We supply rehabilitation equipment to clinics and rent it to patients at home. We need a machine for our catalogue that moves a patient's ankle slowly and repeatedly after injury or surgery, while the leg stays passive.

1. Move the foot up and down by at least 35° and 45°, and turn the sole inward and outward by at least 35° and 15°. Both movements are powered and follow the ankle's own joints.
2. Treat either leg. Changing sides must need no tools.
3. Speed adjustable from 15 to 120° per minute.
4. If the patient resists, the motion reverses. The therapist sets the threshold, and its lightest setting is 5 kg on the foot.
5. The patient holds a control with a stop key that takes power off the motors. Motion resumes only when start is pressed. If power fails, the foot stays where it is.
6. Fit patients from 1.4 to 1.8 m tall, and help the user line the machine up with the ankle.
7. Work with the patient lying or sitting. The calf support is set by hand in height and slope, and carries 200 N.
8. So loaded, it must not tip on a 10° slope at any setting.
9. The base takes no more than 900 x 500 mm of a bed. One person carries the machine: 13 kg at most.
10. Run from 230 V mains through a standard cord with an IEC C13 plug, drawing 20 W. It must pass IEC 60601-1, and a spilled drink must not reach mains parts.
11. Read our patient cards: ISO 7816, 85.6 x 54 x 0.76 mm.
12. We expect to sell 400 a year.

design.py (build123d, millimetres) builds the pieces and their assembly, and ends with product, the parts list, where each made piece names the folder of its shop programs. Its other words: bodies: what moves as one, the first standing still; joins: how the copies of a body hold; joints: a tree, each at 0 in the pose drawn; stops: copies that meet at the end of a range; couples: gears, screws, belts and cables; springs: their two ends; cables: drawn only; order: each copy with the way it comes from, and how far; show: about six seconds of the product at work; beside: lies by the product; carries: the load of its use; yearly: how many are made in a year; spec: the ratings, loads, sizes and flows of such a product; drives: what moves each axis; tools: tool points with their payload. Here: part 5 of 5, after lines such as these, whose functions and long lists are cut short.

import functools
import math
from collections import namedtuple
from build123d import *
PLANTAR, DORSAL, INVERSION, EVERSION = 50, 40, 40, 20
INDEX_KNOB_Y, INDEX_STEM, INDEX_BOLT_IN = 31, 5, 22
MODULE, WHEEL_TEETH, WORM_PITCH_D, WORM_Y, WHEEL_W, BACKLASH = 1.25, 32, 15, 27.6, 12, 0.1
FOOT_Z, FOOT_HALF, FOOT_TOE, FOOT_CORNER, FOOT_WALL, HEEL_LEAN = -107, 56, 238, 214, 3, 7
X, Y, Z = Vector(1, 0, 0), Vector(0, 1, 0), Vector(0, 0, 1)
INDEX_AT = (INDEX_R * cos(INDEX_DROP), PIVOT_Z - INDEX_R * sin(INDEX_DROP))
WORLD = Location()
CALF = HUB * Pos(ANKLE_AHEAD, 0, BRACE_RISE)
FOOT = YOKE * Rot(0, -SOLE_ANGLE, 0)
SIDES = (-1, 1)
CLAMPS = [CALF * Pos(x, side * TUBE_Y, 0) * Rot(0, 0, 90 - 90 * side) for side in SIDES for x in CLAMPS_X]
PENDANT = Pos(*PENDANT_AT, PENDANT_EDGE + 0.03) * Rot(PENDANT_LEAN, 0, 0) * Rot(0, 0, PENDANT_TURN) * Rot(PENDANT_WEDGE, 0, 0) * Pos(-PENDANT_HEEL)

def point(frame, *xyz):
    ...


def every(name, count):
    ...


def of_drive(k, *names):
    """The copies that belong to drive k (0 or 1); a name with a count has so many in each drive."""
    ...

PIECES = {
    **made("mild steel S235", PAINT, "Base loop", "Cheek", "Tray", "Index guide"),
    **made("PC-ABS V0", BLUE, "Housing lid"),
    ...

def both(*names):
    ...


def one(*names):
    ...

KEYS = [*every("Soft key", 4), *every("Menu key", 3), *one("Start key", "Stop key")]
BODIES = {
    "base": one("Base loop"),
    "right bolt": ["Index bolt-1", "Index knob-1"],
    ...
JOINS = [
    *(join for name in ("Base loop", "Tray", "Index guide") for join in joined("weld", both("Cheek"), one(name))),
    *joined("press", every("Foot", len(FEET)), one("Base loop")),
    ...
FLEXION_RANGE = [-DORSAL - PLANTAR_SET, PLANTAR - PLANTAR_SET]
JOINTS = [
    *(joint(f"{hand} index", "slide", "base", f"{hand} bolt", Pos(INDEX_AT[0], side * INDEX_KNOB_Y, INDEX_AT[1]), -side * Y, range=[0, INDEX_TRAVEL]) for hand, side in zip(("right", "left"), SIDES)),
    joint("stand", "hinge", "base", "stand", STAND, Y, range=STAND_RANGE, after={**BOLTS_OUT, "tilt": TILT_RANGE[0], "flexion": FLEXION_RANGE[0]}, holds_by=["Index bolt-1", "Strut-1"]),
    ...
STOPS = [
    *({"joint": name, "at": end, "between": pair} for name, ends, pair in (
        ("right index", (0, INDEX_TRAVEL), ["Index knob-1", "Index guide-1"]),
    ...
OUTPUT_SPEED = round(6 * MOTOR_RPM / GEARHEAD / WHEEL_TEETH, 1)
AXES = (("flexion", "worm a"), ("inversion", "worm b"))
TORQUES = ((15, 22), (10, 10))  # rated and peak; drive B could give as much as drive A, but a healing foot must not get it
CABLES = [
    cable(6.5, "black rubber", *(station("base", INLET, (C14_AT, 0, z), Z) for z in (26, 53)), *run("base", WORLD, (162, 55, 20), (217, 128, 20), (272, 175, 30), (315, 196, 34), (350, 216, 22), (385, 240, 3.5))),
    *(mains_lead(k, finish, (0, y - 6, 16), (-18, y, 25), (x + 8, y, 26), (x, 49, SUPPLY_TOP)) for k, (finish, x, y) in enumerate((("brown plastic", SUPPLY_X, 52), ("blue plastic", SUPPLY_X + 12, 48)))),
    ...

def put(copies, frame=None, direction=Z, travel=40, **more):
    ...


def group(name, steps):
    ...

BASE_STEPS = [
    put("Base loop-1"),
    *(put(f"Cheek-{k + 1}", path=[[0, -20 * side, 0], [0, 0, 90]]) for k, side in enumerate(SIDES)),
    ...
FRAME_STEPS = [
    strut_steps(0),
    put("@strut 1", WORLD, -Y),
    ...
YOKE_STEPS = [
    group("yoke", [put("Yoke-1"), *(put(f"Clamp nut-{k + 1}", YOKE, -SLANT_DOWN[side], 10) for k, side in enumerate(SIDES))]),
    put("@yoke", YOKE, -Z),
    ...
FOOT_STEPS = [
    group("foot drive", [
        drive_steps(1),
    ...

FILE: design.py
TRIM_STEPS = [
    put(every("Clamp body", 4), CALF, Z, 20),
    put(every("Clamp screw", 8), CALF, Z, 15),
    put("Calf shell-1", CALF, Z, 100),
    put(one("Rear sling", "Front sling"), in_place="threaded"),
    put(every("Toggle", 4), CALF, -X, 40),
    put(every("Clamp flap", 4), CALF, Z, 20),
    *(put(f"Flap pin-{2 * n + k + 1}", place, side * X, 10) for n, place in enumerate(CLAMPS) for k, side in enumerate(SIDES)),
    put([*both("Saddle washer"), "Chain tag-1"], WORLD, Y, 15),
    put("Pendant hook-1", WORLD, Y, 15),
    put([*both("Hook screw"), "Chain screw-1"], WORLD, Y, 15),
    put("Pointer-1", WORLD, Y, 90),
    group("pendant", [
        put("Pendant face-1"),
        put([*one("Keypad", "Keypad window"), *KEYS], PENDANT, Z, 10),
        group("key board", [put("Key board-1"), put("Display-1", PENDANT, Z, 10), put("Card reader-1", PENDANT, -Z, 10)]),
        put("@key board", PENDANT, -Z, 25),
        put(every("Key board screw", 4), PENDANT, -Z, 12),
        group("end panel", [put("End panel-1"), put("Cable sleeve-2", PENDANT, -Y, 10)]),
        put("@end panel", PENDANT, -Z, 20),
        put("Cord grip-2", PENDANT, -Z, 15),
        put(both("Cord screw"), PENDANT, -Z, 12),
        put("Pendant back-1", PENDANT, -Z, 30),
        put(every("Pendant screw", 4), PENDANT, -Z, 35),
    ]),
    put("@pendant", WORLD, Z, 40),
    group("pendant plug", [put("Pendant plug-1"), put("Plug boot-1", CALF, -Z, 10)]),
    put("@pendant plug", CALF, -Z, 10),
    put("Mains plug-1", WORLD, X, 20),
    put("Cord clip-1", WORLD, Z, 20),
]

product = {
    "name": "Ankle passive motion machine",
    "yearly": 400,
    "pieces": PIECES,
    "bodies": BODIES,
    "joins": JOINS,
    "joints": JOINTS,
    "stops": STOPS,
    "couples": [{"follows": worm, "drive": axis, "ratio": WHEEL_TEETH, "between": of_drive(k, "Worm", "Worm wheel")} for k, (axis, worm) in enumerate(AXES)],
    "drives": [{"joint": axis, "by": of_drive(k, "Gearmotor", "Gearmotor shaft"), "rated": TORQUES[k][0], "peak": TORQUES[k][1], "speed": OUTPUT_SPEED} for k, (axis, _) in enumerate(AXES)],
    "tools": [{"on": "Foot shell-1", "at": point(FOOT, 60, 0, FOOT_Z), "payload_kg": 5}],  # the lightest load at which the drives reverse
    "springs": [{"copy": "Index spring-1", "from": ["right bolt", [INDEX_AT[0], -INDEX_BOLT_IN, INDEX_AT[1]]], "to": ["left bolt", [INDEX_AT[0], INDEX_BOLT_IN, INDEX_AT[1]]]}],
    "cables": CABLES,
    "beside": ["Cord clip-1"],  # it rides on the pendant's cord
    "order": BASE_STEPS + FRAME_STEPS + YOKE_STEPS + FOOT_STEPS + TRIM_STEPS,
    "show": [
        {"move": {"flexion": FLEXION_RANGE[0], "inversion": -EVERSION}, "seconds": 2},
        {"move": {"flexion": FLEXION_RANGE[1], "inversion": INVERSION}, "seconds": 3},
        {"move": {"flexion": 0, "inversion": 0}, "seconds": 1.5},
    ],
    "carries": [{"on": ["Calf shell-1"], "newtons": 200}],  # so loaded, and with the calf level or falling, it should stand on 10 degrees at every index hole
    "spec": {"grams": 11000, "size": [780, None, None], "volts": 230, "watts": 20},
}
